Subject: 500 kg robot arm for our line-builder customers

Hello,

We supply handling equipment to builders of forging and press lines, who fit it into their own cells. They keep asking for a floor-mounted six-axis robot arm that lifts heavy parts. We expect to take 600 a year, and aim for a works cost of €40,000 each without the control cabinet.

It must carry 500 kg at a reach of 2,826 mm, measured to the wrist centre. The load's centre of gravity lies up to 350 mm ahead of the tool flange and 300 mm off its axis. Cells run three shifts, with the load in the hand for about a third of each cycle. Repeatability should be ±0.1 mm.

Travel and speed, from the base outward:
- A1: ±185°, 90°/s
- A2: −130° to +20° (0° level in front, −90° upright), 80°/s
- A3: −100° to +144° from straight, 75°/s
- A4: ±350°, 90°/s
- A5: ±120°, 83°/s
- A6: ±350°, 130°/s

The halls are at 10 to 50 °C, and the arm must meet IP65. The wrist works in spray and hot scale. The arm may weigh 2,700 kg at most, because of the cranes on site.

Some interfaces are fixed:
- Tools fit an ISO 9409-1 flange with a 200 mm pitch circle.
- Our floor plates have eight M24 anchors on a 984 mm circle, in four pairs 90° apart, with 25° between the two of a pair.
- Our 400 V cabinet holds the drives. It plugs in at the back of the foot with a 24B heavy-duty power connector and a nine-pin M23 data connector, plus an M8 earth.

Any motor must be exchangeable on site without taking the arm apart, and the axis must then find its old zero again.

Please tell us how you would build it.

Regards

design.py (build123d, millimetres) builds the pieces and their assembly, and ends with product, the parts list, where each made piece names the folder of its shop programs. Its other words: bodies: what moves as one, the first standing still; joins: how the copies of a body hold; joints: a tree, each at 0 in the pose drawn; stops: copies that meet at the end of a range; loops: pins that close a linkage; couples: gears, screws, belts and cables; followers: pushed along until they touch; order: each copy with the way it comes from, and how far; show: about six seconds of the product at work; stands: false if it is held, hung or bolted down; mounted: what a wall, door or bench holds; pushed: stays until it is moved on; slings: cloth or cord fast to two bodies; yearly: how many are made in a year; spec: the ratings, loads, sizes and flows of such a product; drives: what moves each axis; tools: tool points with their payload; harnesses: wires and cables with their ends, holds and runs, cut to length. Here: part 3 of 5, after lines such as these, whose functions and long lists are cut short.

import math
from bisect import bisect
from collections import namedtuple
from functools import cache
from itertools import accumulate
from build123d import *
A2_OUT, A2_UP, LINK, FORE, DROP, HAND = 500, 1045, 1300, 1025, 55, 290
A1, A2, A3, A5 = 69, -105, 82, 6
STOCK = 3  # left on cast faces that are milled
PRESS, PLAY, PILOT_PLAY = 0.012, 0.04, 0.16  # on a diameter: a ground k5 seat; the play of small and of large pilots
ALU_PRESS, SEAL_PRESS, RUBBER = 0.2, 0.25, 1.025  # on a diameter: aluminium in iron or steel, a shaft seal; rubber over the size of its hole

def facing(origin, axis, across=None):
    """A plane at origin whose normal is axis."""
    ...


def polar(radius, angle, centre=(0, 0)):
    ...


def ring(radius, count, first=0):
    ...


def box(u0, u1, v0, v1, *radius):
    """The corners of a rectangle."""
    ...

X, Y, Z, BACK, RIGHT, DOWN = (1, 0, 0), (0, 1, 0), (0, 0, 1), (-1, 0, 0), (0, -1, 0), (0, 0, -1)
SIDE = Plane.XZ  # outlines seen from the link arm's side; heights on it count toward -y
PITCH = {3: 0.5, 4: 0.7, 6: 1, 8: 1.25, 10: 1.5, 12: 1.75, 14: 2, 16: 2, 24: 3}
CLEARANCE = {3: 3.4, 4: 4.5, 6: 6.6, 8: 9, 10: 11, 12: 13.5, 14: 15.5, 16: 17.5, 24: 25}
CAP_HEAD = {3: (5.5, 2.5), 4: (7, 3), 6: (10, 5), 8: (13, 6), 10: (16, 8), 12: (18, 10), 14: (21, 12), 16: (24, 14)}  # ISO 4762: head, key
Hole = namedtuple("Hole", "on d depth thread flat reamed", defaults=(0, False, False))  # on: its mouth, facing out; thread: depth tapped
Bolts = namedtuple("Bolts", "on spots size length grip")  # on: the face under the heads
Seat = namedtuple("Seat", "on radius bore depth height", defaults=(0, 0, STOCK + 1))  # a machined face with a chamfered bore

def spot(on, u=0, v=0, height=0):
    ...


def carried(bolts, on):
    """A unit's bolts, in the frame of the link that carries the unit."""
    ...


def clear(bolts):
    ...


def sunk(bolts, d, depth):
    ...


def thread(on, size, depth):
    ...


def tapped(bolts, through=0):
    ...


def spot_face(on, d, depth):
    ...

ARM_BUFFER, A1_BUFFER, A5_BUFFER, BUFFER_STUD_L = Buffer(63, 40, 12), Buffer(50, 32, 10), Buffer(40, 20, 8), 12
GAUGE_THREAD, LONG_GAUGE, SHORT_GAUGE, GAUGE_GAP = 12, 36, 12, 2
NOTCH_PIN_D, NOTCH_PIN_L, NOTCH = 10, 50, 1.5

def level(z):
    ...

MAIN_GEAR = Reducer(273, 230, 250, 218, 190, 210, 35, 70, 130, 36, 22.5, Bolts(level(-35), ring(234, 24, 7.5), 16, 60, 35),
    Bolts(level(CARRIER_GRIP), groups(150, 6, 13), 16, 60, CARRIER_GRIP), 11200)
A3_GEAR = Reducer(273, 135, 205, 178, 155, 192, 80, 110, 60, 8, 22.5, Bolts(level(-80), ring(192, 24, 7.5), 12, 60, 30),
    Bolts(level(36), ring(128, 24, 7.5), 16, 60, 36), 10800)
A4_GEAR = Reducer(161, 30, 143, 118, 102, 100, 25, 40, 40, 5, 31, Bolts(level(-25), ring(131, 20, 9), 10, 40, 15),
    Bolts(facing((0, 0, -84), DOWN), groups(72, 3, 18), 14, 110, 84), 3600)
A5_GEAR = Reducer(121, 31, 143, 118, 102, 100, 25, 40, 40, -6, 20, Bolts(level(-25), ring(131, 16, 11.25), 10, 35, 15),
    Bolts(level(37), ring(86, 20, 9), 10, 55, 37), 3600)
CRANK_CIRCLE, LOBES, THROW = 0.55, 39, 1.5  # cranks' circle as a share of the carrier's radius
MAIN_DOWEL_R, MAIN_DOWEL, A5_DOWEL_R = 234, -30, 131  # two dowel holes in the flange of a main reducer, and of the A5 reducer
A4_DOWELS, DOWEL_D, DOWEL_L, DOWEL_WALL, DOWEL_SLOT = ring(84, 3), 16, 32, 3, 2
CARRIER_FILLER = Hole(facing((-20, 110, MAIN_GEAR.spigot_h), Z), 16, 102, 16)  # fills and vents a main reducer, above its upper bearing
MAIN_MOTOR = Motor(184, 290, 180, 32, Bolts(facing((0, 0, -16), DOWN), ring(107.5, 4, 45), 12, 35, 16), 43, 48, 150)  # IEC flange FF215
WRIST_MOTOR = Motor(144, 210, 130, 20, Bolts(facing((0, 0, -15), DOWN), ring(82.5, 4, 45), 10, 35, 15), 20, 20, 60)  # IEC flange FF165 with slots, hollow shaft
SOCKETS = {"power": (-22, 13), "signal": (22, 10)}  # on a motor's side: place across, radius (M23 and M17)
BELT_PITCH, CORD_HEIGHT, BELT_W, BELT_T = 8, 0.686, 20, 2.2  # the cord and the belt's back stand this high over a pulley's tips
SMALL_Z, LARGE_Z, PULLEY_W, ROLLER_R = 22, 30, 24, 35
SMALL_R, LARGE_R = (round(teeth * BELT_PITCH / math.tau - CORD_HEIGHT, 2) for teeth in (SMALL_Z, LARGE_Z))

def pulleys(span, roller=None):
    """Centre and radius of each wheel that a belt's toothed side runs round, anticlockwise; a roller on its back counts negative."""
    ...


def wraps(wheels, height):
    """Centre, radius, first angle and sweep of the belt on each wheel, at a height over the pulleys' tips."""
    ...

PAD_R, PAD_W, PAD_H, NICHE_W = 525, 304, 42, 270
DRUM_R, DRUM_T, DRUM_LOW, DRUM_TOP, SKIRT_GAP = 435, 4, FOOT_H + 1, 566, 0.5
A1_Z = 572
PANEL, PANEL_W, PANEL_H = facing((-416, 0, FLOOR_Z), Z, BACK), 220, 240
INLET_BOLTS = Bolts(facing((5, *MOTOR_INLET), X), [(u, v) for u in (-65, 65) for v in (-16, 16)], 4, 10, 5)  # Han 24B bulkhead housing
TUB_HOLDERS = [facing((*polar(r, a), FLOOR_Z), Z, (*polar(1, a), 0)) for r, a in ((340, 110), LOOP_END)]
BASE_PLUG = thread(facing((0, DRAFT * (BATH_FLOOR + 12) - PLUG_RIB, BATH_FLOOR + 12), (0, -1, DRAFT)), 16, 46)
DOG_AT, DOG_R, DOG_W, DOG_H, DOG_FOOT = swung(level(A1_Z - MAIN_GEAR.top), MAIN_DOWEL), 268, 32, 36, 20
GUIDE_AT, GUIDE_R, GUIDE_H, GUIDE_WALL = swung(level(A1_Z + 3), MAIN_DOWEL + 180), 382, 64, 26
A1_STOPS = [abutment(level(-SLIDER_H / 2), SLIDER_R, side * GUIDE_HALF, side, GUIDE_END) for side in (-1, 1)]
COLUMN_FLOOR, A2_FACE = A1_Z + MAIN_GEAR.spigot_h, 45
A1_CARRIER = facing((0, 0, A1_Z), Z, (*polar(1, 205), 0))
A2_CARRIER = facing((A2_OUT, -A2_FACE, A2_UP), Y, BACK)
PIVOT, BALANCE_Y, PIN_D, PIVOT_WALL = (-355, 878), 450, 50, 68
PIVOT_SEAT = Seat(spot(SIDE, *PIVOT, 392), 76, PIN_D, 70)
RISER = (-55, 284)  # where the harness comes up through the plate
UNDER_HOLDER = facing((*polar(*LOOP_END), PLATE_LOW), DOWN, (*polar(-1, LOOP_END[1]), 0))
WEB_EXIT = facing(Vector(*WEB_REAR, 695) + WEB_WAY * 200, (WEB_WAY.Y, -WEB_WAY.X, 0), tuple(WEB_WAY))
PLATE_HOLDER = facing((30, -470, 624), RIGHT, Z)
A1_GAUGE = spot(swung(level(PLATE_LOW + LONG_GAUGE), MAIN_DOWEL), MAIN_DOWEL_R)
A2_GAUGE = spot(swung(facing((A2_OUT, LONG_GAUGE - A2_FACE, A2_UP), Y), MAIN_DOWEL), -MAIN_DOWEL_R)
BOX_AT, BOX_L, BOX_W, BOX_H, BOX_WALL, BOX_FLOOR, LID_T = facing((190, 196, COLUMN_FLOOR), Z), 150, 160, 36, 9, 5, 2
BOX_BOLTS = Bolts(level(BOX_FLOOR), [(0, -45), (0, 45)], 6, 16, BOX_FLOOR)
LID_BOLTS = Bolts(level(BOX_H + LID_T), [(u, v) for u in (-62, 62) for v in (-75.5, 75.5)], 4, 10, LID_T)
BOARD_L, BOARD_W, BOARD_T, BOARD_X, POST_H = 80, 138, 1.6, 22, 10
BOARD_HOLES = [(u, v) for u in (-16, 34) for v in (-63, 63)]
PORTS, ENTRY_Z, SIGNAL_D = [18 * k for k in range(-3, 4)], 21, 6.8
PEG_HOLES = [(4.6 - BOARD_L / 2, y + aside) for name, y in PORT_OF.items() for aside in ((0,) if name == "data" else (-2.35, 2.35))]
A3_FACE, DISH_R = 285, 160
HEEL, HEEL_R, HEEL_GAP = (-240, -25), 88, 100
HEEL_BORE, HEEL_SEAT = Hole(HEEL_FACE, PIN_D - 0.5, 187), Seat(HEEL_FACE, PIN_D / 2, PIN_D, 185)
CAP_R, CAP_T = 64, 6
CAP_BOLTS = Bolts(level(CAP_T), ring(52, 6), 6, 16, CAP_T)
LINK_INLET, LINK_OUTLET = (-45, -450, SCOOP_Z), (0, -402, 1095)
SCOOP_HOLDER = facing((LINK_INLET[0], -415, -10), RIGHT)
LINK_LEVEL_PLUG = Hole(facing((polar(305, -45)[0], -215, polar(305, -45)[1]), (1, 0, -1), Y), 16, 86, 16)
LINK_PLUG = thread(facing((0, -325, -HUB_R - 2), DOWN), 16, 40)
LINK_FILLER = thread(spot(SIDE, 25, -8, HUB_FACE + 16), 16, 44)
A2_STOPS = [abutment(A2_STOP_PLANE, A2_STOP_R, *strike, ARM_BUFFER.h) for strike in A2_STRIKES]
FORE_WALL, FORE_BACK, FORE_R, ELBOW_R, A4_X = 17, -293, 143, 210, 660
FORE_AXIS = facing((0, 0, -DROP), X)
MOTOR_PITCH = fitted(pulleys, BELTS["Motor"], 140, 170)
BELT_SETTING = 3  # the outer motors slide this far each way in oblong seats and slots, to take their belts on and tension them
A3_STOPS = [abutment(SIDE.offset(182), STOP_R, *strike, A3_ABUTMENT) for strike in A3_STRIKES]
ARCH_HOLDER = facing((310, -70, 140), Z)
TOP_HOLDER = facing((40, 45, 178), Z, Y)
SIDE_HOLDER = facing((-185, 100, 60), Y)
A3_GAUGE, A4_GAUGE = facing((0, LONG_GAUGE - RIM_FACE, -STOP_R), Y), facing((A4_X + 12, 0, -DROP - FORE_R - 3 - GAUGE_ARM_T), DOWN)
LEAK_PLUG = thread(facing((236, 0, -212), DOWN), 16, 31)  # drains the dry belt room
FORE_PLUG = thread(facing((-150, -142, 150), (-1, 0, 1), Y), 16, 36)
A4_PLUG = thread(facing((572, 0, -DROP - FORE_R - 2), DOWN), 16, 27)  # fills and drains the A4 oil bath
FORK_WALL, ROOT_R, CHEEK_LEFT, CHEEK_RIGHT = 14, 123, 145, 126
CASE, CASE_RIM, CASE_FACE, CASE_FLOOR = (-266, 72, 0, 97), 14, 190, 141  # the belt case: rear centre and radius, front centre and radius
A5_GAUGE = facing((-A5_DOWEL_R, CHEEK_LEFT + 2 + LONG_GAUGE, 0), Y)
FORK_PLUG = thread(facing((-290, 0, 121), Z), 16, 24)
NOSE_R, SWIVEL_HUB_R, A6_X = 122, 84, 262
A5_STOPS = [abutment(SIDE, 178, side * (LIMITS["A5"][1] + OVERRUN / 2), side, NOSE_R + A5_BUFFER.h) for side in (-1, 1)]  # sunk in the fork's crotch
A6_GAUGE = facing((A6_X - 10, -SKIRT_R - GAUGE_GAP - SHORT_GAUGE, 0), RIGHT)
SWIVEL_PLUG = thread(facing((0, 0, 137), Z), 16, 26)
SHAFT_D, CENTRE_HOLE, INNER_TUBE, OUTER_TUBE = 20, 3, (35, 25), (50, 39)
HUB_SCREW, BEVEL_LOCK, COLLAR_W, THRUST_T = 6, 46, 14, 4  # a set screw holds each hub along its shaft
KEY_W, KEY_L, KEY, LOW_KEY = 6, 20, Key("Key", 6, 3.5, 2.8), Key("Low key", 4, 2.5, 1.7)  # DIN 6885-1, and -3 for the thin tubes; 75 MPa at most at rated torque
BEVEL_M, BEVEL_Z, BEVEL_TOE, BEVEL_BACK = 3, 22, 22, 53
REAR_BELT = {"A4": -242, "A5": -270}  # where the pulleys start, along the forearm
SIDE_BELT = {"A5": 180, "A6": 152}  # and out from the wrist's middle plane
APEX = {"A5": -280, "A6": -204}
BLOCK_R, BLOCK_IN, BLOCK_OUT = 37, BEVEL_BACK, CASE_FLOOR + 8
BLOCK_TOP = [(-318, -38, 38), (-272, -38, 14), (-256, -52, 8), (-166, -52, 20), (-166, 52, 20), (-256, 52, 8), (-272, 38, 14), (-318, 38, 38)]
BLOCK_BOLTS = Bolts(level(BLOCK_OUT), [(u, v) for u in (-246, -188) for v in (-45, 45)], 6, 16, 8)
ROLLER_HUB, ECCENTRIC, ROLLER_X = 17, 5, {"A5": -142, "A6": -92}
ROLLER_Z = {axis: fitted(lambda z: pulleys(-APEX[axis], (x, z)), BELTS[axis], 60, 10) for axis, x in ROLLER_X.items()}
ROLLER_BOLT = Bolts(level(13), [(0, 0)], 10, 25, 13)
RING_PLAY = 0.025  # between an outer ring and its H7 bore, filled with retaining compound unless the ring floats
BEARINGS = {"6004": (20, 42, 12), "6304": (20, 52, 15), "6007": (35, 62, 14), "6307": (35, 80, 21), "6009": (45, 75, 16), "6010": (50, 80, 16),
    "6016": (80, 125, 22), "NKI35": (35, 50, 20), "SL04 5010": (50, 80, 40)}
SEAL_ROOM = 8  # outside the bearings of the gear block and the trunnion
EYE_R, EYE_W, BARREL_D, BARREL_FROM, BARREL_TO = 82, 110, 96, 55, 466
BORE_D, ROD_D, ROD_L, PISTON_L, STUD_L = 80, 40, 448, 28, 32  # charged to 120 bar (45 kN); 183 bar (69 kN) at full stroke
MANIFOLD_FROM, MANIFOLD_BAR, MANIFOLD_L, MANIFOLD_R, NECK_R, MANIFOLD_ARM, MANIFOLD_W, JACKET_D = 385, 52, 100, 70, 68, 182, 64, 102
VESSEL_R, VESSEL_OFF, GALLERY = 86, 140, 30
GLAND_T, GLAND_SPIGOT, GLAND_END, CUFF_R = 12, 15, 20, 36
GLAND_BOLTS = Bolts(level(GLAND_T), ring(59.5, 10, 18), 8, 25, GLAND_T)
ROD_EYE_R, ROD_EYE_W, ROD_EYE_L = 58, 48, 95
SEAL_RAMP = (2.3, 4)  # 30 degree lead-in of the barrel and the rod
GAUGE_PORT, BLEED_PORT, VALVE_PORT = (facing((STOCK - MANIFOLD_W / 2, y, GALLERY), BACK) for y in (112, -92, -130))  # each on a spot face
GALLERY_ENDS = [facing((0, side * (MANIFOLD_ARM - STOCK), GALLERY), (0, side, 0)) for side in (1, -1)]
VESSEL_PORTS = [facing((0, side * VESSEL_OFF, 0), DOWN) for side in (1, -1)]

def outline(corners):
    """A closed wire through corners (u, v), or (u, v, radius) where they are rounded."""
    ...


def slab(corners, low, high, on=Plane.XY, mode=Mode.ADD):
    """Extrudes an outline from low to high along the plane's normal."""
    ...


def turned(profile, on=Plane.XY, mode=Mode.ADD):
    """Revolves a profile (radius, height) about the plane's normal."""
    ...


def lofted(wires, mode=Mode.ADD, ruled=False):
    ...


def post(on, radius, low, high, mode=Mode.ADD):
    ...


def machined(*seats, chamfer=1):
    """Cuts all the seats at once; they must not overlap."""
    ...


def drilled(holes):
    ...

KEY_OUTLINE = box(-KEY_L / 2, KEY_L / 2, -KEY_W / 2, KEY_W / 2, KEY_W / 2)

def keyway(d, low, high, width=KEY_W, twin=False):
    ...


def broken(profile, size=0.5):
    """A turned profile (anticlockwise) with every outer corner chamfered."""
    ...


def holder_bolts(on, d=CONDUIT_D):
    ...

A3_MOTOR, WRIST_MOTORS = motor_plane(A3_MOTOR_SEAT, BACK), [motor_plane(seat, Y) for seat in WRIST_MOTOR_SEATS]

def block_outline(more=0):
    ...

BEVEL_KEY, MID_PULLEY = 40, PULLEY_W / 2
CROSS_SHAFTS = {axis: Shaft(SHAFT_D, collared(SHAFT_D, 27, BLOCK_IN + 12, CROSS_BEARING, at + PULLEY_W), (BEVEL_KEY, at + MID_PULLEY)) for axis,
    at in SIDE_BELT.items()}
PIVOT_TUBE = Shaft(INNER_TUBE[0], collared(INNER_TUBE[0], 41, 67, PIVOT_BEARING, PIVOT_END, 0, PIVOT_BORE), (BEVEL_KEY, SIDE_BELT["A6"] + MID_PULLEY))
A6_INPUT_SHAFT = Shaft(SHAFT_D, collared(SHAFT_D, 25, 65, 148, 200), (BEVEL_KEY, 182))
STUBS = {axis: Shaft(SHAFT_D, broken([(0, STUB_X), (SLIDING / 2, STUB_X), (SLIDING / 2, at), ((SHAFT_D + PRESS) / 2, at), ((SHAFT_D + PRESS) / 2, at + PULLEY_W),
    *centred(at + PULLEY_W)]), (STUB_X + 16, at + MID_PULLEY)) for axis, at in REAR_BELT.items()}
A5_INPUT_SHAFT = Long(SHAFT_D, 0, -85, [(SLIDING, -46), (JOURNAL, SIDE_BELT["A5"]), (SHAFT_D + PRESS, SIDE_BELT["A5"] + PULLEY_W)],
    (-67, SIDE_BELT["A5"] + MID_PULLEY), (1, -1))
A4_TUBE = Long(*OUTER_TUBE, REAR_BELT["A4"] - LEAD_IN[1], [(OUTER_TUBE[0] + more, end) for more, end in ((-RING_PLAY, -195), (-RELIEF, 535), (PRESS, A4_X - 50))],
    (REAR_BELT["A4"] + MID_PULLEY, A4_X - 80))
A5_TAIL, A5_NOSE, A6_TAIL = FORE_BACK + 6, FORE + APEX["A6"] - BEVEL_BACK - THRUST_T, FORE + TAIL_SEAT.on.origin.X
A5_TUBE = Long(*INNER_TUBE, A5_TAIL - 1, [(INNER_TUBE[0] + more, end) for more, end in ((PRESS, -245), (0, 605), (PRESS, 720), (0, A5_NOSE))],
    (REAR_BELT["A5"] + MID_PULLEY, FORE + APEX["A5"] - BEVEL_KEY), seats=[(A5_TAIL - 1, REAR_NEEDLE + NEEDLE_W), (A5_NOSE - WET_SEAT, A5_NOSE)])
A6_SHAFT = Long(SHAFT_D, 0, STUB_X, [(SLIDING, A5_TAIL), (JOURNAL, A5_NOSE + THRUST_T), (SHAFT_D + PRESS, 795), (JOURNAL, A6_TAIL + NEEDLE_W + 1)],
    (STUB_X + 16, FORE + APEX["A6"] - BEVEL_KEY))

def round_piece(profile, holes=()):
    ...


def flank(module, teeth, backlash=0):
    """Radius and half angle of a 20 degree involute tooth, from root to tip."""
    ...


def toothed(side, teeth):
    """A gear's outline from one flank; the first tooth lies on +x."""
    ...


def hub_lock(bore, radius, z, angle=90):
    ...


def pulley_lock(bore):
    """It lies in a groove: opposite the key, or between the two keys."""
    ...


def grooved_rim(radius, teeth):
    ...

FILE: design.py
def large_pulley(bore):
    with BuildPart() as pulley:
        grooved_rim(LARGE_R, LARGE_Z)
        turned([(0, 0), (bore / 2 + 0.5, 0), (bore / 2, 0.5), (bore / 2, PULLEY_W - 0.5), (bore / 2 + 0.5, PULLEY_W), (0, PULLEY_W)], mode=Mode.SUBTRACT)
        keyway(bore, 0, PULLEY_W, twin=bore == SHAFT_D)
        drilled([pulley_lock(bore)])
    return pulley.part


def make_pulley_20():
    return large_pulley(SHAFT_D)


def make_pulley_35():
    return large_pulley(INNER_TUBE[0])


def make_pulley_50():
    return large_pulley(OUTER_TUBE[0])


BLOCK_SEATS = {way: [Seat(facing((x, 0, z), way), outside / 2 + 2, outside, width + more, 1) for x in APEX.values()]
               for way, z, (_, outside, width), more in ((Z, BLOCK_OUT, BEARINGS["6304"], SEAL_ROOM), (DOWN, BLOCK_IN, BEARINGS["6004"], 0))}
BLOCK_BORE = 36


def make_gear_block():
    with BuildPart() as block:
        slab(block_outline(), BLOCK_IN, BLOCK_OUT)
        slab(BLOCK_TOP, CASE_FLOOR, BLOCK_OUT)
        for seat in BLOCK_SEATS[Z]:
            post(seat.on, BLOCK_BORE / 2, -BLOCK_OUT, 0, Mode.SUBTRACT)
        machined(*BLOCK_SEATS[Z], *BLOCK_SEATS[DOWN])
        drilled(clear(BLOCK_BOLTS))
    return block.part


# ---------------------------------------------------------------- counterbalance
Groove = namedtuple("Groove", "floor top low high")
EYE = broken([(36, -EYE_W / 2), (EYE_R - 2, -EYE_W / 2), (EYE_R, 2 - EYE_W / 2), (EYE_R, EYE_W / 2 - 4), (EYE_R - 8, EYE_W / 2), (40, EYE_W / 2), (40, -20),
    (36, -20)], 1)
EYE_SOCKET = Seat(Plane.YZ.offset(EYE_R), BARREL_D / 2 + 2, BARREL_D + 0.2, EYE_R - BARREL_FROM, 1)
EYE_COVER = broken([(36, 20), (40 + ALU_PRESS / 2, 20), (40 + ALU_PRESS / 2, EYE_W / 2), (46, EYE_W / 2), (46, 60), (16, 62), (16, 65), (0, 65), (0, 52),
    (36, 52)])
PIVOT_GRIP = BALANCE_Y + PIVOT_SEAT.on.origin.Y + BEARINGS["SL04 5010"][2] / 2
# A screw and washer draw the pivot pin into the column from inside, and one screw holds the heel pin to its cap
PIVOT_TAIL, WASHER_T = PIVOT_WALL - 2, 8
PIVOT_BOLT = Bolts(facing((0, 0, -PIVOT_WALL - WASHER_T), DOWN), [(0, 0)], 12, 30, PIVOT_WALL + WASHER_T - PIVOT_TAIL)
HEEL_BOLT = Bolts(level(CAP_T), [(0, 0)], 8, 20, CAP_T)
BREATHER = facing((40, -61, 0), RIGHT)  # the air behind the piston passes a filter under the eye
EYE_VENT = [spot_face(BREATHER, 26, 17), Hole(BREATHER, 8, 29, 11), Hole(facing((BARREL_FROM, -34, 0), X), 5, 15)]
PIVOT_PIN = broken([(0, -PIVOT_TAIL), ((PIN_D + PRESS) / 2, -PIVOT_TAIL), ((PIN_D + PRESS) / 2, PIVOT_GRIP), (29, PIVOT_GRIP), (29, PIVOT_GRIP + 16),
    (0, PIVOT_GRIP + 16)], 1)
HEEL_PIN = broken(box(0, (PIN_D + PRESS) / 2, 0.5 - HEEL_SEAT.depth, 0), 1)
PIVOT_SPACER = broken(box(PIN_D / 2 + 0.15, 29, 0, PIVOT_GRIP - BEARINGS["SL04 5010"][2]))
HEEL_SPACER = broken(box(PIN_D / 2 + 0.15, 29, BEARINGS["SL04 5010"][2] / 2, HEEL_GAP / 2 - 0.5))
PISTON = broken([(0, -PISTON_L), (BORE_D / 2 - 0.25, -PISTON_L), (BORE_D / 2 - 0.25, 0), (12, 0), (12, STUD_L - 2), (10, STUD_L), (0, STUD_L)], 1)
PISTON_GROOVES = [Groove(35, BORE_D / 2, -16.5, -11.5), Groove(9.8, 12, 0.5, 6)]
GUIDE_RING_W, GUIDE_RING_T = 5.6, 1.5
GUIDE_GROOVES = [Groove(BORE_D / 2 - GUIDE_RING_T, BORE_D / 2, z, z + GUIDE_RING_W) for z in (3 - PISTON_L, -3 - GUIDE_RING_W)]
GLAND = broken([(ROD_D / 2 + 0.04, -GLAND_SPIGOT), ((JACKET_D - PILOT_PLAY) / 2, -GLAND_SPIGOT), ((JACKET_D - PILOT_PLAY) / 2, 0), (NECK_R, 0),
    (NECK_R, GLAND_T),
                (CUFF_R, GLAND_T), (CUFF_R, GLAND_END), (ROD_D / 2 + 0.04, GLAND_END)], 1)
O_RING_ROOM, BACKUP_T = Groove(48.5, JACKET_D / 2, -10, -5.85), 1.4  # a back-up ring on the air side keeps the O-ring out of the spigot's gap
GLAND_GROOVES = [O_RING_ROOM._replace(high=O_RING_ROOM.high + BACKUP_T), Groove(25, ROD_D / 2, -9, -4), Groove(24, ROD_D / 2, 13, 17)]  # O-ring, rod seal, wiper
BARREL_RAMP = [(BORE_D / 2 + SEAL_RAMP[0], BARREL_TO), (BORE_D / 2, BARREL_TO - SEAL_RAMP[1])]
ROD_RAMP = [(ROD_D / 2 - SEAL_RAMP[0], 0), (ROD_D / 2, SEAL_RAMP[1])]
ROD_THREADS = [thread(on, 24, STUD_L + 6) for on in (facing((0, 0, 0), DOWN), level(ROD_L))]
ROD_EYE = [(-ROD_EYE_L, -26, 3), (ROD_EYE_R, -82, ROD_EYE_R - 2), (ROD_EYE_R, 82, ROD_EYE_R - 2), (-ROD_EYE_L, 26, 3)]
ROD_EYE_THREAD = thread(facing((-ROD_EYE_L, 0, 0), BACK), 24, STUD_L + 5)
ROD_EYE_LOCK = thread(spot(level(ROD_EYE_W / 2), 18 - ROD_EYE_L), 8, 18)
ROD_EYE_SEAT = Seat(level(ROD_EYE_W / 2), 42, BEARINGS["SL04 5010"][1], ROD_EYE_W + 1, 1)
MANIFOLD_OUTLINE = [corner for s in (1, -1) for corner in (
    (s * MANIFOLD_W / 2, -s * MANIFOLD_ARM, 8), (s * MANIFOLD_W / 2, -s * (MANIFOLD_R * 2 ** 0.5 - MANIFOLD_W / 2), 14),
    (s * MANIFOLD_R * 2 ** 0.5, 0, MANIFOLD_R),
    (s * MANIFOLD_W / 2, s * (MANIFOLD_R * 2 ** 0.5 - MANIFOLD_W / 2), 14), (s * MANIFOLD_W / 2, s * MANIFOLD_ARM, 8))]
JACKET = Seat(level(MANIFOLD_L), MANIFOLD_R, JACKET_D, 80)
MANIFOLD_HOLES = [*(Hole(on, 16, MANIFOLD_ARM - JACKET_D / 2 + 3, 16) for on in GALLERY_ENDS), *(Hole(on, 24, GALLERY + 2, 21) for on in VESSEL_PORTS),
                  *(Hole(on, size, MANIFOLD_W / 2 - STOCK, 16) for on, size in ((GAUGE_PORT, 12), (BLEED_PORT, 10), (VALVE_PORT, 12))),
                  *tapped(carried(GLAND_BOLTS, JACKET.on))]
PORT_FACES = [spot_face(on, 30, STOCK) for on in (GAUGE_PORT, BLEED_PORT, VALVE_PORT)]


def grooved(profile, grooves):
    with BuildPart() as piece:
        turned(profile)
        for groove in grooves:
            turned(box(*groove), mode=Mode.SUBTRACT)
    return piece.part


def make_cylinder_eye():
    with BuildPart() as eye:
        turned(EYE)
        machined(EYE_SOCKET, chamfer=0)
        for hole in EYE_VENT:
            drilled([hole])
    return eye.part


def make_eye_cover():
    return round_piece(EYE_COVER)


def make_barrel():
    """Its bore is honed once the eye and the manifold are welded on."""
    return round_piece([*box(BORE_D / 2, BARREL_D / 2, BARREL_FROM, BARREL_TO)[:3], *BARREL_RAMP])


def manifold_casting():
    with BuildPart() as manifold:
        bar = level(-STOCK) * Face(outline(MANIFOLD_OUTLINE))
        extrude(bar, MANIFOLD_BAR + STOCK, dir=Z, taper=1)
        turned([(0, MANIFOLD_BAR), (NECK_R + 0.5, MANIFOLD_BAR), (NECK_R - 0.5, MANIFOLD_L + STOCK), (0, MANIFOLD_L + STOCK)])
        post(Plane.XY, BARREL_D / 2 - STOCK, -STOCK, MANIFOLD_L + STOCK, Mode.SUBTRACT)
    return manifold.part


def make_manifold():
    """The oil passes round the barrel's end, back through the jacket, and out along two galleries to the accumulators."""
    with BuildPart() as manifold:
        add(manifold_casting())
        post(Plane.XY, 2 * MANIFOLD_ARM, -STOCK, 0, Mode.SUBTRACT)
        post(Plane.XY, EYE_SOCKET.bore / 2, 0, MANIFOLD_L, Mode.SUBTRACT)
        machined(JACKET, *(Seat(on, MANIFOLD_W) for on in GALLERY_ENDS))
        drilled(PORT_FACES)
        drilled(MANIFOLD_HOLES[:2])
        drilled(MANIFOLD_HOLES[2:])
    return manifold.part


def make_gland():
    with BuildPart() as gland:
        add(grooved(GLAND, GLAND_GROOVES))
        drilled(clear(GLAND_BOLTS))
    return gland.part


def make_piston():
    return grooved(PISTON, PISTON_GROOVES + GUIDE_GROOVES)


def make_piston_rod():
    return round_piece([(0, 0), *ROD_RAMP, (ROD_D / 2, ROD_L), (0, ROD_L)], [ROD_THREADS])


def make_rod_eye():
    with BuildPart() as eye:
        slab(ROD_EYE, -ROD_EYE_W / 2, ROD_EYE_W / 2)
        machined(ROD_EYE_SEAT)
        drilled([ROD_EYE_THREAD, ROD_EYE_LOCK])
    return eye.part


def make_pivot_pin():
    return round_piece(PIVOT_PIN, [tapped(PIVOT_BOLT)])


def make_pivot_spacer():
    return round_piece(PIVOT_SPACER)


def make_heel_pin():
    return round_piece(HEEL_PIN, [tapped(HEEL_BOLT)])


def make_heel_spacer():
    return round_piece(HEEL_SPACER)


def make_heel_cap():
    return round_piece(box(0, CAP_R, 0, CAP_T), [clear(CAP_BOLTS) + clear(HEEL_BOLT)])


# ---------------------------------------------------------------- resolver converter
BOX_OUTLINE = box(-BOX_L / 2, BOX_L / 2, -BOX_W / 2, BOX_W / 2, 8)
BOX_POCKET = box(BOX_WALL - BOX_L / 2, BOX_L / 2 - BOX_WALL, BOX_WALL - BOX_W / 2, BOX_W / 2 - BOX_WALL, 8)
ENTRY_HALF, ENTRY_SILL = 62, 12
POST_THREADS = [thread(facing((BOARD_X + u, v, 0), DOWN), 3, BOX_FLOOR + 1) for u, v in BOARD_HOLES]


def make_converter_box():
    with BuildPart() as case:
        slab(BOX_OUTLINE, 0, BOX_H)
        slab(BOX_POCKET, BOX_FLOOR, BOX_H, mode=Mode.SUBTRACT)
        slab(box(-BOX_L, 0, -ENTRY_HALF, ENTRY_HALF), ENTRY_SILL, BOX_H, mode=Mode.SUBTRACT)
        drilled(clear(BOX_BOLTS) + tapped(LID_BOLTS) + POST_THREADS)
    return case.part


def make_converter_lid():
    with BuildPart() as lid:
        slab(BOX_OUTLINE, BOX_H, BOX_H + LID_T)
        drilled(clear(LID_BOLTS))
    return lid.part


def make_converter_board():
    with BuildPart() as board:
        slab(box(-BOARD_L / 2, BOARD_L / 2, -BOARD_W / 2, BOARD_W / 2), 0, BOARD_T)
        drilled([Hole(spot(level(BOARD_T), *s), d, 3) for d, spots in ((3.2, BOARD_HOLES), (3, PEG_HOLES)) for s in spots])
    return board.part


# ---------------------------------------------------------------- bought: two-stage cycloidal reducers
def races(g):
    """The two main bearings and the lip seal between carrier and case: inner and outer radius, low and high end."""
    inner, outer = 0.95 * g.carrier_r, 1.05 * g.carrier_r
    return [(inner, outer, -0.29 * g.length, -0.17 * g.length), (inner, outer, -0.76 * g.length, -0.64 * g.length),
        (g.carrier_r, outer, -0.14 * g.length, -0.07 * g.length)]


def crank_spots(g):
    return ring(CRANK_CIRCLE * g.carrier_r, 3)


def carrier_posts(g, more=0):
    inner, outer = 0.5 * g.carrier_r - more, 0.82 * g.carrier_r + more
    return [[(*polar(r, post + a), 3) for r, a in ((inner, -24 - more), (outer, -29 - more / 2), (outer, -10), (outer, 10), (outer, 29 + more / 2),
        (inner, 24 + more))] for post in (60, 180, 300)]


def blind(bolts):
    return [Hole(spot(bolts.on, *s, -bolts.grip), bolts.size, bolts.length - bolts.grip + 2 * PITCH[bolts.size], flat=True) for s in bolts.spots]


MAIN_MOTOR_FACE = facing((0, 0, MAIN_GEAR.spigot_h), DOWN)


def carrier_threads(g):
    return [] if g is A4_GEAR else blind(g.carrier_bolts) + ([*blind(carried(MAIN_MOTOR.bolts, MAIN_MOTOR_FACE)), CARRIER_FILLER] if g is MAIN_GEAR else [])


def reducer_case(g):
    r, top = g.body_r - PILOT_PLAY / 2, -0.05 * g.length
    end = -0.85 * g.length if g is A3_GEAR else -g.length  # the first stage of A3 stands out of its case
    with BuildPart() as case:
        turned(broken([(g.carrier_r + 1, end), (r, end), (r, -g.seat), (g.flange_r, -g.seat), (g.flange_r, -g.top), (r, -g.top), (r, top),
            (g.carrier_r + 1, top)], 1))
        for race in races(g):
            turned(box(*race), mode=Mode.SUBTRACT)
        if g in (MAIN_GEAR, A5_GEAR):  # an end shield with oil windows round the pinion
            turned(box(g.input_r + 0.5, g.carrier_r + 4, -g.length, -0.98 * g.length))
            drilled([Hole(facing((*s, -g.length), DOWN), 0.45 * g.carrier_r, 5, flat=True) for s in ring(0.6 * g.carrier_r, 6)])
            dowels = ring(MAIN_DOWEL_R, 2, MAIN_DOWEL) if g is MAIN_GEAR else ring(A5_DOWEL_R, 2)
            drilled([Hole(spot(g.case_bolts.on, *s), NOTCH_PIN_D, g.case_bolts.grip + 1) for s in dowels])
        drilled(clear(g.case_bolts))
    return case.part


def reducer_carrier(g):
    bore, spigot = g.input_r + 0.05, g.spigot_r - (PILOT_PLAY / 2 if g.spigot_h > 0 else 0)
    with BuildPart() as carrier:
        turned(broken([(0, -0.3 * g.length), (g.carrier_r, -0.3 * g.length), (g.carrier_r, 0), (spigot, 0), (spigot, g.spigot_h), (0, g.spigot_h)]))
        post(Plane.XY, g.carrier_r, -0.84 * g.length, -0.61 * g.length)
        for corners in carrier_posts(g):
            slab(corners, -0.62 * g.length, -0.29 * g.length)
        post(Plane.XY, bore, -g.length, g.spigot_h if g is MAIN_GEAR else -0.15 * g.length, Mode.SUBTRACT)
        if g is MAIN_GEAR:
            post(MAIN_MOTOR_FACE, MAIN_MOTOR.pilot / 2, 0, 5, Mode.SUBTRACT)
        for race in races(g)[:2]:
            turned(box(*race), mode=Mode.SUBTRACT)
        cranks = [Hole(facing((*s, -0.84 * g.length), DOWN), 0.22 * g.carrier_r, 0.6 * g.length, flat=True) for s in crank_spots(g)]
        drilled(cranks + (carrier_threads(g) or [*clear(g.carrier_bolts), Hole(level(g.spigot_h), 56, 30, flat=True)]))
        if g is A4_GEAR:
            drilled([Hole(spot(Plane.XY, *s), DOWEL_D, DOWEL_L / 2 + 1, flat=True) for s in A4_DOWELS])
        if g is MAIN_GEAR:  # from the filler to the room between bearing and seal
            drilled([Hole(facing((CARRIER_FILLER.on.origin.X, g.carrier_r, -0.155 * g.length), Y), 5, g.carrier_r - CARRIER_FILLER.on.origin.Y)])
    return carrier.part


def reducer_disc(g):
    with BuildPart() as disc:
        lobes = [Vector(*polar(g.carrier_r - THROW * (2 - math.cos(math.pi * k)), 180 * k / LOBES)) for k in range(2 * LOBES)]
        extrude(Face(Wire([Edge.make_spline(lobes, periodic=True)])), 0.145 * g.length, dir=Z)
        for corners in carrier_posts(g, 2 * THROW):
            slab(corners, 0, g.length, mode=Mode.SUBTRACT)
        drilled([Hole(facing((*s, 0), DOWN), d, g.length) for s,
            d in [((0, 0), 2 * (g.input_r + 2 * THROW)), *((s, 0.28 * g.carrier_r) for s in crank_spots(g))]])
    return disc.part


def disc_places(g):
    return [(THROW, 0, -0.45 * g.length), (-THROW, 0, -0.605 * g.length)]


def reducer_crank(g):
    with BuildPart() as crank:
        post(Plane.XY, 0.11 * g.carrier_r, -0.9 * g.length, -0.24 * g.length)
        post(Plane.XY, CRANK_CIRCLE * g.carrier_r - g.input_r - 0.3, -0.97 * g.length, -0.86 * g.length)
        for place in disc_places(g):
            post(facing(place, Z), 0.14 * g.carrier_r, 0, 0.145 * g.length)
    return crank.part


def reducer_input(g, mouth, end, bore, depth, key=KEY_W, keyed=0):
    """The first stage's pinion, bored and keyed at its mouth; keyed: the keyway's length, if it ends short of the bore."""
    bored, slotted = (sorted((mouth, mouth + math.copysign(length, end - mouth))) for length in (depth, keyed or depth))
    with BuildPart() as pinion:
        turned(broken(box(0, g.input_r, *sorted((mouth, end))), 1))
        post(Plane.XY, bore / 2, *bored, Mode.SUBTRACT)
        keyway(bore, *slotted, key, g is A5_GEAR)
    return pinion.part

def reducers(g, *places):
    """The copies of a reducer's parts, for each place (of its carrier, of its case) where one is fitted."""
    first, second, seal = races(g)
    parts = {"case": (reducer_case(g), [Pos()]), "carrier": (reducer_carrier(g), [Pos()]), "disc": (reducer_disc(g), [Pos(p) for p in disc_places(g)]),
             "crank": (reducer_crank(g), [Pos(*s) for s in crank_spots(g)]), "bearing": (sleeve(*first), [Pos(), Pos(0, 0, second[2] - first[2])]),
             "seal": (squeezed(seal[1], seal[0], *seal[2:]), [Pos()])}
    return {name: [place[name == "case"] * inside * shape for place in places for inside in insides] for name, (shape, insides) in parts.items()}


# ---------------------------------------------------------------- bought: servo motors (flange face at z = 0, body below)
def motor_outline(m, less=0):
    half, notch = 0.48 * m.size - less, m.bolts.spots[0][0] - 0.62 * CAP_HEAD[m.bolts.size][0] - less - (BELT_SETTING if m is WRIST_MOTOR else 0)
    quarter = [(half, 0.62 * half), (notch, notch), (0.62 * half, half)]
    return [(*polar(math.hypot(u, v), a + math.degrees(math.atan2(v, u))), 5) for a in (0, 90, 180, 270) for u, v in quarter]


def motor_socket(m, kind):
    return facing((0.48 * m.size + 24, SOCKETS[kind][0], -0.78 * m.length), X)


def motor_stator(m):
    with BuildPart() as stator:
        slab(box(-m.size / 2, m.size / 2, -m.size / 2, m.size / 2, 13), -m.bolts.grip, 0)
        slab(motor_outline(m), -0.66 * m.length, -m.bolts.grip)
        turned(broken(box(0, (m.pilot - PILOT_PLAY) / 2, -4, 4)))
        turned([(0, -m.length), (0.25 * m.size + 1, -m.length), (0.25 * m.size + 1, -36), (20.03, -36), (20.03, 5), (0, 5)], mode=Mode.SUBTRACT)
        if m is MAIN_MOTOR:
            drilled(clear(m.bolts))
        else:
            with BuildSketch():
                with Locations(*m.bolts.spots):
                    SlotCenterToCenter(2 * BELT_SETTING, CLEARANCE[m.bolts.size], rotation=90)
            extrude(amount=-m.bolts.grip, mode=Mode.SUBTRACT)
    return stator.part


def motor_rotor(m):
    with BuildPart() as rotor:
        turned([(0, -0.96 * m.length), (12, -0.96 * m.length), (12, -0.64 * m.length), (0.25 * m.size, -0.64 * m.length), (0.25 * m.size, -40), (20, -40),
            (20, 4), (0, 4)])
        if m is MAIN_MOTOR:
            turned(broken(box(0, m.shaft / 2, 0, 58), 1))
            slab(box(-5, 5, 14, 54, 5), 0, m.shaft / 2 + 2.5, Plane.YZ)
        else:
            post(Plane.XY, m.shaft / 2, -34, 5, Mode.SUBTRACT)
            keyway(m.shaft, -34, 5)
    return rotor.part


def motor_brake(m):
    with BuildPart() as brake:
        slab(motor_outline(m, 2), -0.68 * m.length, -0.66 * m.length)
        slab(motor_outline(m), -0.9 * m.length, -0.67 * m.length)
        slab(box(-40, 40, -0.78 * m.length - 19, -0.78 * m.length + 19, 6), 0, 0.48 * m.size + 5, Plane.YZ)
        for kind, (_, radius) in SOCKETS.items():
            turned([(0, -22), (radius + 2, -22), (radius + 2, -14), (radius, -14), (radius, 0), (0, 0)], motor_socket(m, kind))
        post(Plane.XY, 12.03, -m.length, 0, Mode.SUBTRACT)
    return brake.part


def motor_resolver(m):
    with BuildPart() as resolver:
        slab(motor_outline(m, 4), 6 - m.length, -0.9 * m.length)
        chamfer(resolver.edges().group_by(Axis.Z)[0], 3)
        turned([(0, 3 - m.length), (11, 3 - m.length), (11, -m.length), (0.26 * m.size, -m.length), (0.3 * m.size, 7 - m.length), (0, 7 - m.length)])
        post(Plane.XY, 12.5, -0.965 * m.length, 0, Mode.SUBTRACT)
        drilled([Hole(facing((*s, 6 - m.length), DOWN), 9, 4, flat=True) for s in ring(0.37 * m.size, 4, 15)])
    return resolver.part


def motors(m, *places):
    parts = {"stator": motor_stator(m), "rotor": motor_rotor(m), "brake": motor_brake(m), "resolver": motor_resolver(m)}
    return {name: [place * shape for place in places] for name, shape in parts.items()}


# ---------------------------------------------------------------- bought: standard parts
def hexagon(flats):
    return ring(flats / 3 ** 0.5, 6)


@cache
def sleeve(inner, outer, low, high):
    return round_piece(box(inner, outer, low, high))


def squeezed(floor, top, low, high):
    """A seal that stands an eighth higher than its groove, and has room beside it."""
    room = (high - low) / 10
    return sleeve(floor, top + (top - floor) / 8, low + room, high - room)


@cache
def cap_screw(size, length):
    head, key = CAP_HEAD[size]
    with BuildPart() as screw:
        turned([(0, -length), (size / 2, -length), (size / 2, 0), (head / 2, 0), (head / 2, 0.9 * size), (0.44 * head, size), (0, size)])
        slab(hexagon(key), 0.45 * size, size, mode=Mode.SUBTRACT)
    return screw.part


def button_screw():
    with BuildPart() as screw:
        turned([(0, -10), (4, -10), (4, 0), (7, 0), (7, 0.7), (5.6, 3, 4), (2.9, 4.4), (0, 4.4)])
        slab(hexagon(5), 1.8, 5, mode=Mode.SUBTRACT)
    return screw.part


@cache
def bearing_ring(name, outer):
    bore, outside, width = BEARINGS[name]
    split, lip = bore / 2 + 0.16 * (outside - bore), outside / 2 - 0.14 * (outside - bore)
    if not outer:
        return sleeve(bore / 2, split, 0, width)
    rim = (outside - RING_PLAY) / 2
    return round_piece([(split + 0.03, 0.6), (lip, 0.6), (lip, 0), (rim, 0), (rim, width), (lip, width), (lip, width - 0.6), (split + 0.03, width - 0.6)])


@cache
def parallel_key(kind):
    with BuildPart() as key:
        slab(KEY_OUTLINE, -kind.seat, kind.h - kind.seat)
    return key.part


def spring_pin():
    # sold 16.5 across, and drawn as it sits in its hole
    with BuildPart() as pin:
        turned(broken(box(DOWEL_D / 2 - DOWEL_WALL, DOWEL_D / 2 + PRESS, 0, DOWEL_L), 1))
        slab(box(0, DOWEL_D, -DOWEL_SLOT / 2, DOWEL_SLOT / 2), 0, DOWEL_L, mode=Mode.SUBTRACT)
    return pin.part


def bevel_lock(bore):
    return hub_lock(bore, bore / 2 + 6, BEVEL_LOCK)


PULLEY_LOCK, COLLAR_LOCK = hub_lock(SHAFT_D, SMALL_R, MID_PULLEY, 180), hub_lock(SHAFT_D, 16, COLLAR_W / 2)


def shaft_collar():
    return round_piece(box(SHAFT_D / 2 + PLAY / 2, 16, 0, COLLAR_W), [[COLLAR_LOCK]])


def mitre_gear(bore):
    """A straight bevel gear with its apex at the origin and its hub toward +z."""
    r, s = BEVEL_M * BEVEL_Z / 2, 0.5 ** 0.5
    side = [((r + (rv - r / s) * s) / (r - (rv - r / s) * s), a / s) for rv, a in flank(BEVEL_M, BEVEL_Z / s, 0.2)]
    with BuildPart() as gear:
        lofted([level(z) * toothed([(slope * z, a) for slope, a in side], BEVEL_Z) for z in (BEVEL_TOE - 2, r + 7)], ruled=True)
        turned([(0, BEVEL_TOE + 5), (BEVEL_TOE, BEVEL_TOE + 5), (BEVEL_TOE + 6, BEVEL_TOE - 1), (2 * r - BEVEL_TOE + 1, BEVEL_TOE - 1), (r - 5, r + 5),
            (0, r + 5)], mode=Mode.INTERSECT)
        post(Plane.XY, bore / 2 + 6, r, BEVEL_BACK)
        post(Plane.XY, bore / 2, 0, BEVEL_BACK, Mode.SUBTRACT)
        keyway(bore, 0, BEVEL_BACK)
        drilled([bevel_lock(bore)])
    return gear.part


def flanged_pulley():
    with BuildPart() as pulley:
        grooved_rim(SMALL_R, SMALL_Z)
        for z in (0, PULLEY_W - 1.5):
            post(Plane.XY, SMALL_R + 3.5, z, z + 1.5)
        post(Plane.XY, SHAFT_D / 2, 0, PULLEY_W, Mode.SUBTRACT)
        keyway(SHAFT_D, 0, PULLEY_W)
        drilled([PULLEY_LOCK])
    return pulley.part


def belt_line(wheels, height):
    arcs = [Edge.make_three_point_arc(*(polar(r, first + sweep * k / 2, centre) for k in range(3))) for centre, r, first, sweep in wraps(wheels, height)]
    return Wire([edge for arc, after in zip(arcs, arcs[1:] + arcs) for edge in (arc, Edge.make_line(arc @ 1, after @ 0))])


def belt(wheels):
    # drawn without its teeth, which stand 3.4 deep in the grooves
    with BuildPart() as band:
        extrude(level((PULLEY_W - BELT_W) / 2) * Face(belt_line(wheels, BELT_T - 0.02), [belt_line(wheels, 0.02)]), BELT_W, dir=Z)
    return band.part


def side_belt(axis):
    return belt(pulleys(-APEX[axis], (ROLLER_X[axis], ROLLER_Z[axis])))


def roller_eccentric():
    """A pin spanner turns it about its screw, which then clamps it."""
    middle = spot(Plane.XY, ECCENTRIC)
    with BuildPart() as hub:
        post(Plane.XY, 10, 0, 1)
        turned([(0, 0.5), (ROLLER_HUB + 2, 0.5), (ROLLER_HUB + 2, 1.9), (ROLLER_HUB, 1.9), (ROLLER_HUB, 24.1), (ROLLER_HUB + 2, 24.1), (ROLLER_HUB + 2, 26), (0, 26)], middle)
        drilled([*sunk(ROLLER_BOLT, 17, 13), Hole(spot(middle, 11, 0, 26), 5, 8)])
        drilled(clear(ROLLER_BOLT))
    return hub.part


@cache
def stop_buffer(b):
    return round_piece([(0, -BUFFER_STUD_L), (b.stud / 2, -BUFFER_STUD_L), (b.stud / 2, 0), (b.d / 2, 0), (b.d / 2, b.h, b.d / 8), (0, b.h)])


def gauge_cartridge(stud):
    """Its plunger is drawn in; the probe pushes it out by up to 5."""
    with BuildPart() as cartridge:
        add(fitting(GAUGE_THREAD, stud, 17, 6, (7, 6), (7, 12), (8, 12), (8, 20)))
        turned([(0, -stud - 1), (1, -stud), (0, -stud)])
    return cartridge.part


def fitting(size, stud, flats, height, *above):
    """A screwed fitting: thread, hexagon, and the turned profile above it."""
    with BuildPart() as part:
        post(Plane.XY, size / 2, -stud, 0)
        slab(hexagon(flats), 0, height)
        if above:
            turned([(0, height), *above, (0, above[-1][1])])
    return part.part


def screw_plug():
    with BuildPart() as plug:
        turned(broken([(0, -12), (8, -12), (8, 0), (11, 0), (11, 4), (0, 4)]))
        slab(hexagon(8), -3, 4, mode=Mode.SUBTRACT)
    return plug.part


def lock_nut():
    with BuildPart() as nut:
        slab(hexagon(24), 0, 8)
        post(Plane.XY, 8, 0, 8, Mode.SUBTRACT)
    return nut.part


def set_screw(size, length):
    with BuildPart() as screw:
        post(Plane.XY, size / 2, -length, 0)
        slab(hexagon(size / 2), -size / 2, 0, mode=Mode.SUBTRACT)
    return screw.part


def board_post():
    with BuildPart() as spacer:
        add(fitting(3, 4.5, 5.5, POST_H))
        drilled([Hole(level(POST_H), 3, 7, flat=True)])
    return spacer.part


def entry_strip():
    with BuildPart() as strip:
        slab(box(-BOX_L / 2, BOX_WALL - BOX_L / 2, -ENTRY_HALF, ENTRY_HALF), ENTRY_SILL, BOX_H)
        for x in (-BOX_L / 2 - 2, BOX_WALL - BOX_L / 2):
            slab(box(x, x + 2, -ENTRY_HALF, ENTRY_HALF), ENTRY_SILL - 4, BOX_H)
        drilled([Hole(facing((-BOX_L / 2 - 2, y, ENTRY_Z), BACK), SIGNAL_D, BOX_WALL + 5) for y in PORTS])
    return strip.part


def anchor():
    # stud, nut and washer as one piece, cut off at the floor
    with BuildPart() as stud:
        turned([(0, -PAD_H), (12, -PAD_H), (12, 0), (22, 0), (22, 4), (12, 4), (12, 22), (10, 24), (0, 24)])
        slab(hexagon(36), 4, 19)
    return stud.part


def holder_axis(d):
    return d / 2 + 10


def cable_holder(d, length):
    """A split clamp on a foot; the cable runs along y."""
    on, r = facing((0, 0, holder_axis(d)), Y), d / 2
    with BuildPart() as holder:
        slab(box(-r - 20, r + 20, -14, 14, 5), 0, 8)
        slab(box(-r - 2, r + 2, -11, 11), 8, holder_axis(d))
        turned([(0, -length / 2), (r + 3, -length / 2), (r + 3, -13), (r + 6, -13, 2), (r + 6, 13, 2), (r + 3, 13), (r + 3, length / 2), (0, length / 2)], on)
        post(on, r, -length, length, Mode.SUBTRACT)
        drilled(clear(holder_bolts(Plane.XY, d)))
    return holder.part


def motor_inlet():
    with BuildPart() as housing:
        slab(box(-70, 70, -21.5, 21.5, 4), -5, 0)
        slab(box(-60, 60, -20, 20, 4), 0, 24)
        slab(box(-54, 54, -17, 17, 2), -25, -5)
        slab(box(-54, 54, -16, 16, 2), 8, 24, mode=Mode.SUBTRACT)
        for k in range(-3, 3):
            slab(box(14.6 * k + 0.5, 14.6 * k + 14.1, -14, 14), 8, 18)
        drilled(clear(INLET_BOLTS._replace(on=Plane.XY)))
    return housing.part


ACCUMULATOR = [(20, 12), (20, 18), (VESSEL_R, 26, 62), (VESSEL_R, 118), (VESSEL_R + 1.5, 121), (VESSEL_R, 124), (VESSEL_R, 222, 62), (16, 232), (16, 250)]
# Eleven folds, 24 deep, open to 390 at the end of the rod's stroke: three quarters of their cloth.
FOLDS, FOLD_PITCH, FOLD_IN, FOLD_OUT, CLOTH, CUFF_L = 11, 2.4, 24, 48, 0.5, 6
FOLD_STARTS = [GLAND_END + 0.5 + FOLD_PITCH * k for k in range(FOLDS)]
ROD_CUFF = FOLD_STARTS[-1] + FOLD_PITCH / 2 + CLOTH
FOLD_SKIN = [(r, z + up) for z in FOLD_STARTS for r, up in ((FOLD_IN + CLOTH, 0), (FOLD_OUT, 0), (FOLD_OUT, FOLD_PITCH / 2 + CLOTH), (FOLD_IN + CLOTH, FOLD_PITCH / 2 + CLOTH))]
FOLD_LINING = [(r, z + up) for z in FOLD_STARTS for r, up in ((FOLD_IN, CLOTH), (FOLD_OUT - CLOTH, CLOTH), (FOLD_OUT - CLOTH, FOLD_PITCH / 2), (FOLD_IN, FOLD_PITCH / 2))]
BELLOWS = [(CUFF_R - 0.2, GLAND_T), (CUFF_R + 1, GLAND_T), (CUFF_R + 1, FOLD_STARTS[0]), *FOLD_SKIN[1:-1], (ROD_D / 2 + 1, ROD_CUFF), (ROD_D / 2 + 1, ROD_CUFF + CUFF_L),
           (ROD_D / 2 - 0.2, ROD_CUFF + CUFF_L), (ROD_D / 2 - 0.2, ROD_CUFF - CLOTH), *FOLD_LINING[-2:0:-1], (CUFF_R - 0.2, FOLD_STARTS[0] + CLOTH)]
DRUM_TRIM = [(DRUM_R, DRUM_TOP - 14), (DRUM_R + 3, DRUM_TOP - 14), (DRUM_R + 11, DRUM_TOP + 7, 4), (DRUM_R - DRUM_T - 2, DRUM_TOP + 7),
    (DRUM_R - DRUM_T - 2, DRUM_TOP - 10),
             (DRUM_R - DRUM_T + 0.4, DRUM_TOP - 10), (DRUM_R - DRUM_T, DRUM_TOP), (DRUM_R, DRUM_TOP)]


def band_clip(radius):
    return sleeve(radius, radius + 0.6, 0.5, 5.5)


def seam_strip():
    with BuildPart() as strip:
        turned(box(DRUM_R - DRUM_T - 1, DRUM_R + 1, DRUM_LOW, DRUM_TOP - 14))
        slab(box(400, 450, -9, 9), 0, 600, mode=Mode.INTERSECT)
        turned(box(DRUM_R - DRUM_T, DRUM_R, 0, 600), mode=Mode.SUBTRACT)
        slab(box(DRUM_R - DRUM_T - 0.5, DRUM_R + 0.5, -0.5, 0.5), DRUM_LOW, DRUM_TOP - 14)
    return strip.part


def sealing_cap(radius):
    return round_piece([(radius - 3, -12), (radius - 1, -12), (RUBBER * radius, -9), (RUBBER * radius, 0), (radius + 5, 0), (radius + 5, 3, 2), (0, 5), (0, 0),
        (radius - 3, 0)])


# ---------------------------------------------------------------- where everything stands
BASE_AT, COLUMN_AT = Rot(0, 0, -A1), Pos()
LINK_AT = Pos(A2_OUT, 0, A2_UP) * Rot(0, A2 + 90, 0)
FORE_AT = LINK_AT * Pos(0, 0, LINK) * Rot(0, A3 - 90, 0)
FORK_AT = FORE_AT * Pos(FORE, 0, -DROP)
SWIVEL_AT = FORK_AT * Rot(0, A5, 0)
REACH = (LINK_AT * Pos(HEEL[0], 0, HEEL[1])).position - Vector(PIVOT[0], 0, PIVOT[1])  # from the counterbalance's pivot to the heel
BALANCE_AT = Pos(PIVOT[0], -BALANCE_Y, PIVOT[1]) * Rot(0, -math.degrees(math.atan2(REACH.Z, REACH.X)), 0)
ROD_FROM = REACH.length - ROD_EYE_L - ROD_L


def at(frame, *planes):
    for plane in planes:
        frame = frame * plane.location
    return frame


def up(frame, z):
    return frame * Pos(0, 0, z)


GEAR_AT = {"A1": at(COLUMN_AT, A1_CARRIER), "A2": at(COLUMN_AT, A2_CARRIER), "A3": at(LINK_AT, spot(SIDE, 0, LINK, A3_FACE)),
           "A4": at(FORE_AT, FORE_AXIS.offset(A4_X)), "A5": at(FORK_AT, facing((0, CHEEK_LEFT, 0), Y)), "A6": at(SWIVEL_AT, Plane.YZ.offset(A6_X))}
CASE_AT = {**GEAR_AT, "A1": at(BASE_AT, level(A1_Z)), "A2": at(LINK_AT, facing((0, -A2_FACE, 0), Y)), "A3": at(FORE_AT, SIDE.offset(A3_FACE)),
    "A5": at(SWIVEL_AT, facing((0, CHEEK_LEFT, 0), Y))}
MOTOR_AT = {"A1": at(GEAR_AT["A1"], MAIN_MOTOR_FACE), "A2": at(GEAR_AT["A2"], MAIN_MOTOR_FACE), "A3": at(FORE_AT, A3_MOTOR),
            **{axis: at(FORE_AT, on) for axis, on in zip(("A4", "A5", "A6"), WRIST_MOTORS)}}
SHAFTS_AT, NOSE_AT, SIDE_AT = at(FORE_AT, FORE_AXIS), at(SWIVEL_AT, Plane.YZ), at(FORK_AT, SIDE)
STUB_AT = {"A4": SHAFTS_AT * Pos(0, MOTOR_PITCH), "A5": SHAFTS_AT * Pos(0, -MOTOR_PITCH)}
CROSS_AT = {axis: at(FORK_AT, facing((x, 0, 0), RIGHT, Z)) for axis, x in APEX.items()}
PIVOT_TUBE_AT = at(SWIVEL_AT, facing((0, 0, 0), RIGHT, Z))
EYE_AT, BARREL_AT, ROD_EYE_AT = at(BALANCE_AT, SIDE), at(BALANCE_AT, Plane.YZ), at(BALANCE_AT, spot(SIDE, REACH.length))
MANIFOLD_AT, ROD_AT = at(BARREL_AT, level(MANIFOLD_FROM)), at(BARREL_AT, level(ROD_FROM))
GLAND_AT, PANEL_AT = at(MANIFOLD_AT, JACKET.on), at(BASE_AT, PANEL)
BOARD_AT = BOX_AT.location * Pos(BOARD_X, 0, BOX_FLOOR + POST_H)
LOOP_HOLDERS, RISER_AT = [*(at(BASE_AT, on) for on in TUB_HOLDERS), at(COLUMN_AT, UNDER_HOLDER)], Pos(*RISER, COLUMN_FLOOR - 14)
CONDUIT_HOLDERS = [at(COLUMN_AT, PLATE_HOLDER), at(FORE_AT, ARCH_HOLDER), at(LINK_AT, SCOOP_HOLDER)]
CABLE_HOLDERS = [at(FORE_AT, TOP_HOLDER), at(FORE_AT, SIDE_HOLDER)]
CONDUIT_BUSHES = [WEB_EXIT.offset(-12).location, LINK_AT * Pos(LINK_INLET) * Pos(0, 0, 12), LINK_AT * Pos(LINK_OUTLET) * Pos(0, 0, 25)]
OIL_PLUGS = [(BASE_AT, BASE_PLUG, "base"), *((GEAR_AT[axis], CARRIER_FILLER, "column") for axis in ("A1", "A2")),
             *((LINK_AT, hole, "link arm") for hole in (LINK_PLUG, LINK_FILLER, LINK_LEVEL_PLUG)), *((FORE_AT, hole, "forearm") for hole in (FORE_PLUG, A4_PLUG, LEAK_PLUG)),
             (FORK_AT, FORK_PLUG, "fork"), (SWIVEL_AT, SWIVEL_PLUG, "swivel")]
STOP_DOG_AT, STOP_AT = at(BASE_AT, DOG_AT), at(COLUMN_AT, GUIDE_AT)
# what screws in by its own stud: the link's frame, the seat on it, and the body
STUDDED = {"Gauge cartridge": [(COLUMN_AT, A1_GAUGE, "column"), (COLUMN_AT, A2_GAUGE, "column"), (FORE_AT, A3_GAUGE, "forearm"), (FORK_AT, A5_GAUGE, "fork")],
           "Short cartridge": [(FORE_AT, A4_GAUGE, "forearm"), (SWIVEL_AT, A6_GAUGE, "swivel")],
           "Buffer": [*((COLUMN_AT, on, "column") for on in A2_STOPS), *((FORE_AT, on, "forearm") for on in A3_STOPS)],
           "A1 buffer": [(STOP_AT, on, "column") for on in A1_STOPS], "A5 buffer": [(FORK_AT, on, "fork") for on in A5_STOPS]}
STUD_AT = {name: [at(frame, on) for frame, on, _ in table] for name, table in STUDDED.items()}
# shaft: its frame, sizes and body
KEYED = {"A4 stub shaft": (STUB_AT["A4"], STUBS["A4"], "A4 rotor"), "A5 stub shaft": (STUB_AT["A5"], STUBS["A5"], "A5 rotor"),
    "A4 tube": (SHAFTS_AT, A4_TUBE, "A4 tube"),
         "A5 tube": (SHAFTS_AT, A5_TUBE, "A5 tube"), "A6 shaft": (SHAFTS_AT, A6_SHAFT, "A6 rotor"), "A5 cross shaft": (CROSS_AT["A5"], CROSS_SHAFTS["A5"],
             "A5 cross"),
         "A6 cross shaft": (CROSS_AT["A6"], CROSS_SHAFTS["A6"], "A6 cross"), "A5 input shaft": (SIDE_AT, A5_INPUT_SHAFT, "A5 input"),
         "Pivot tube": (PIVOT_TUBE_AT, PIVOT_TUBE, "A6 pivot"), "A6 input shaft": (NOSE_AT, A6_INPUT_SHAFT, "A6 input")}
FLIPPED = Rot(180, 0, 0)
# hub: its bore and set screw's hole, and the frame of each copy
HUBS = {"Bevel gear 20": (SHAFT_D, bevel_lock(SHAFT_D), [up(SHAFTS_AT, FORE + APEX["A6"]) * FLIPPED, CROSS_AT["A5"], CROSS_AT["A6"], NOSE_AT]),
        "Bevel gear 35": (INNER_TUBE[0], bevel_lock(INNER_TUBE[0]), [up(SHAFTS_AT, FORE + APEX["A5"]) * FLIPPED, PIVOT_TUBE_AT]),
        "Flanged pulley": (SHAFT_D, PULLEY_LOCK, [up(frames[axis], z) for frames, belts in ((STUB_AT, REAR_BELT), (CROSS_AT, SIDE_BELT)) for axis,
            z in belts.items()]),
        "Pulley 50": (OUTER_TUBE[0], pulley_lock(OUTER_TUBE[0]), [up(SHAFTS_AT, REAR_BELT["A4"])]),
        "Pulley 35": (INNER_TUBE[0], pulley_lock(INNER_TUBE[0]), [up(SHAFTS_AT, REAR_BELT["A5"]), up(PIVOT_TUBE_AT, SIDE_BELT["A6"])]),
        "Pulley 20": (SHAFT_D, pulley_lock(SHAFT_D), [up(SIDE_AT, SIDE_BELT["A5"])]),
        "Shaft collar": (SHAFT_D, COLLAR_LOCK, [up(SHAFTS_AT, A6_TAIL - PLAY - THRUST_T - COLLAR_W), up(SIDE_AT, -PLAY - THRUST_T - COLLAR_W)])}
HUB_AT = {name: frames for name, (*_, frames) in HUBS.items()}
LOCK_AT = {f"{name}-{k}": at(frame, hole.on.offset((bore + PRESS) / 2 + HUB_SCREW - math.hypot(hole.on.origin.X, hole.on.origin.Y)))
           for name, (bore, hole, frames) in HUBS.items() for k, frame in enumerate(frames, 1)}
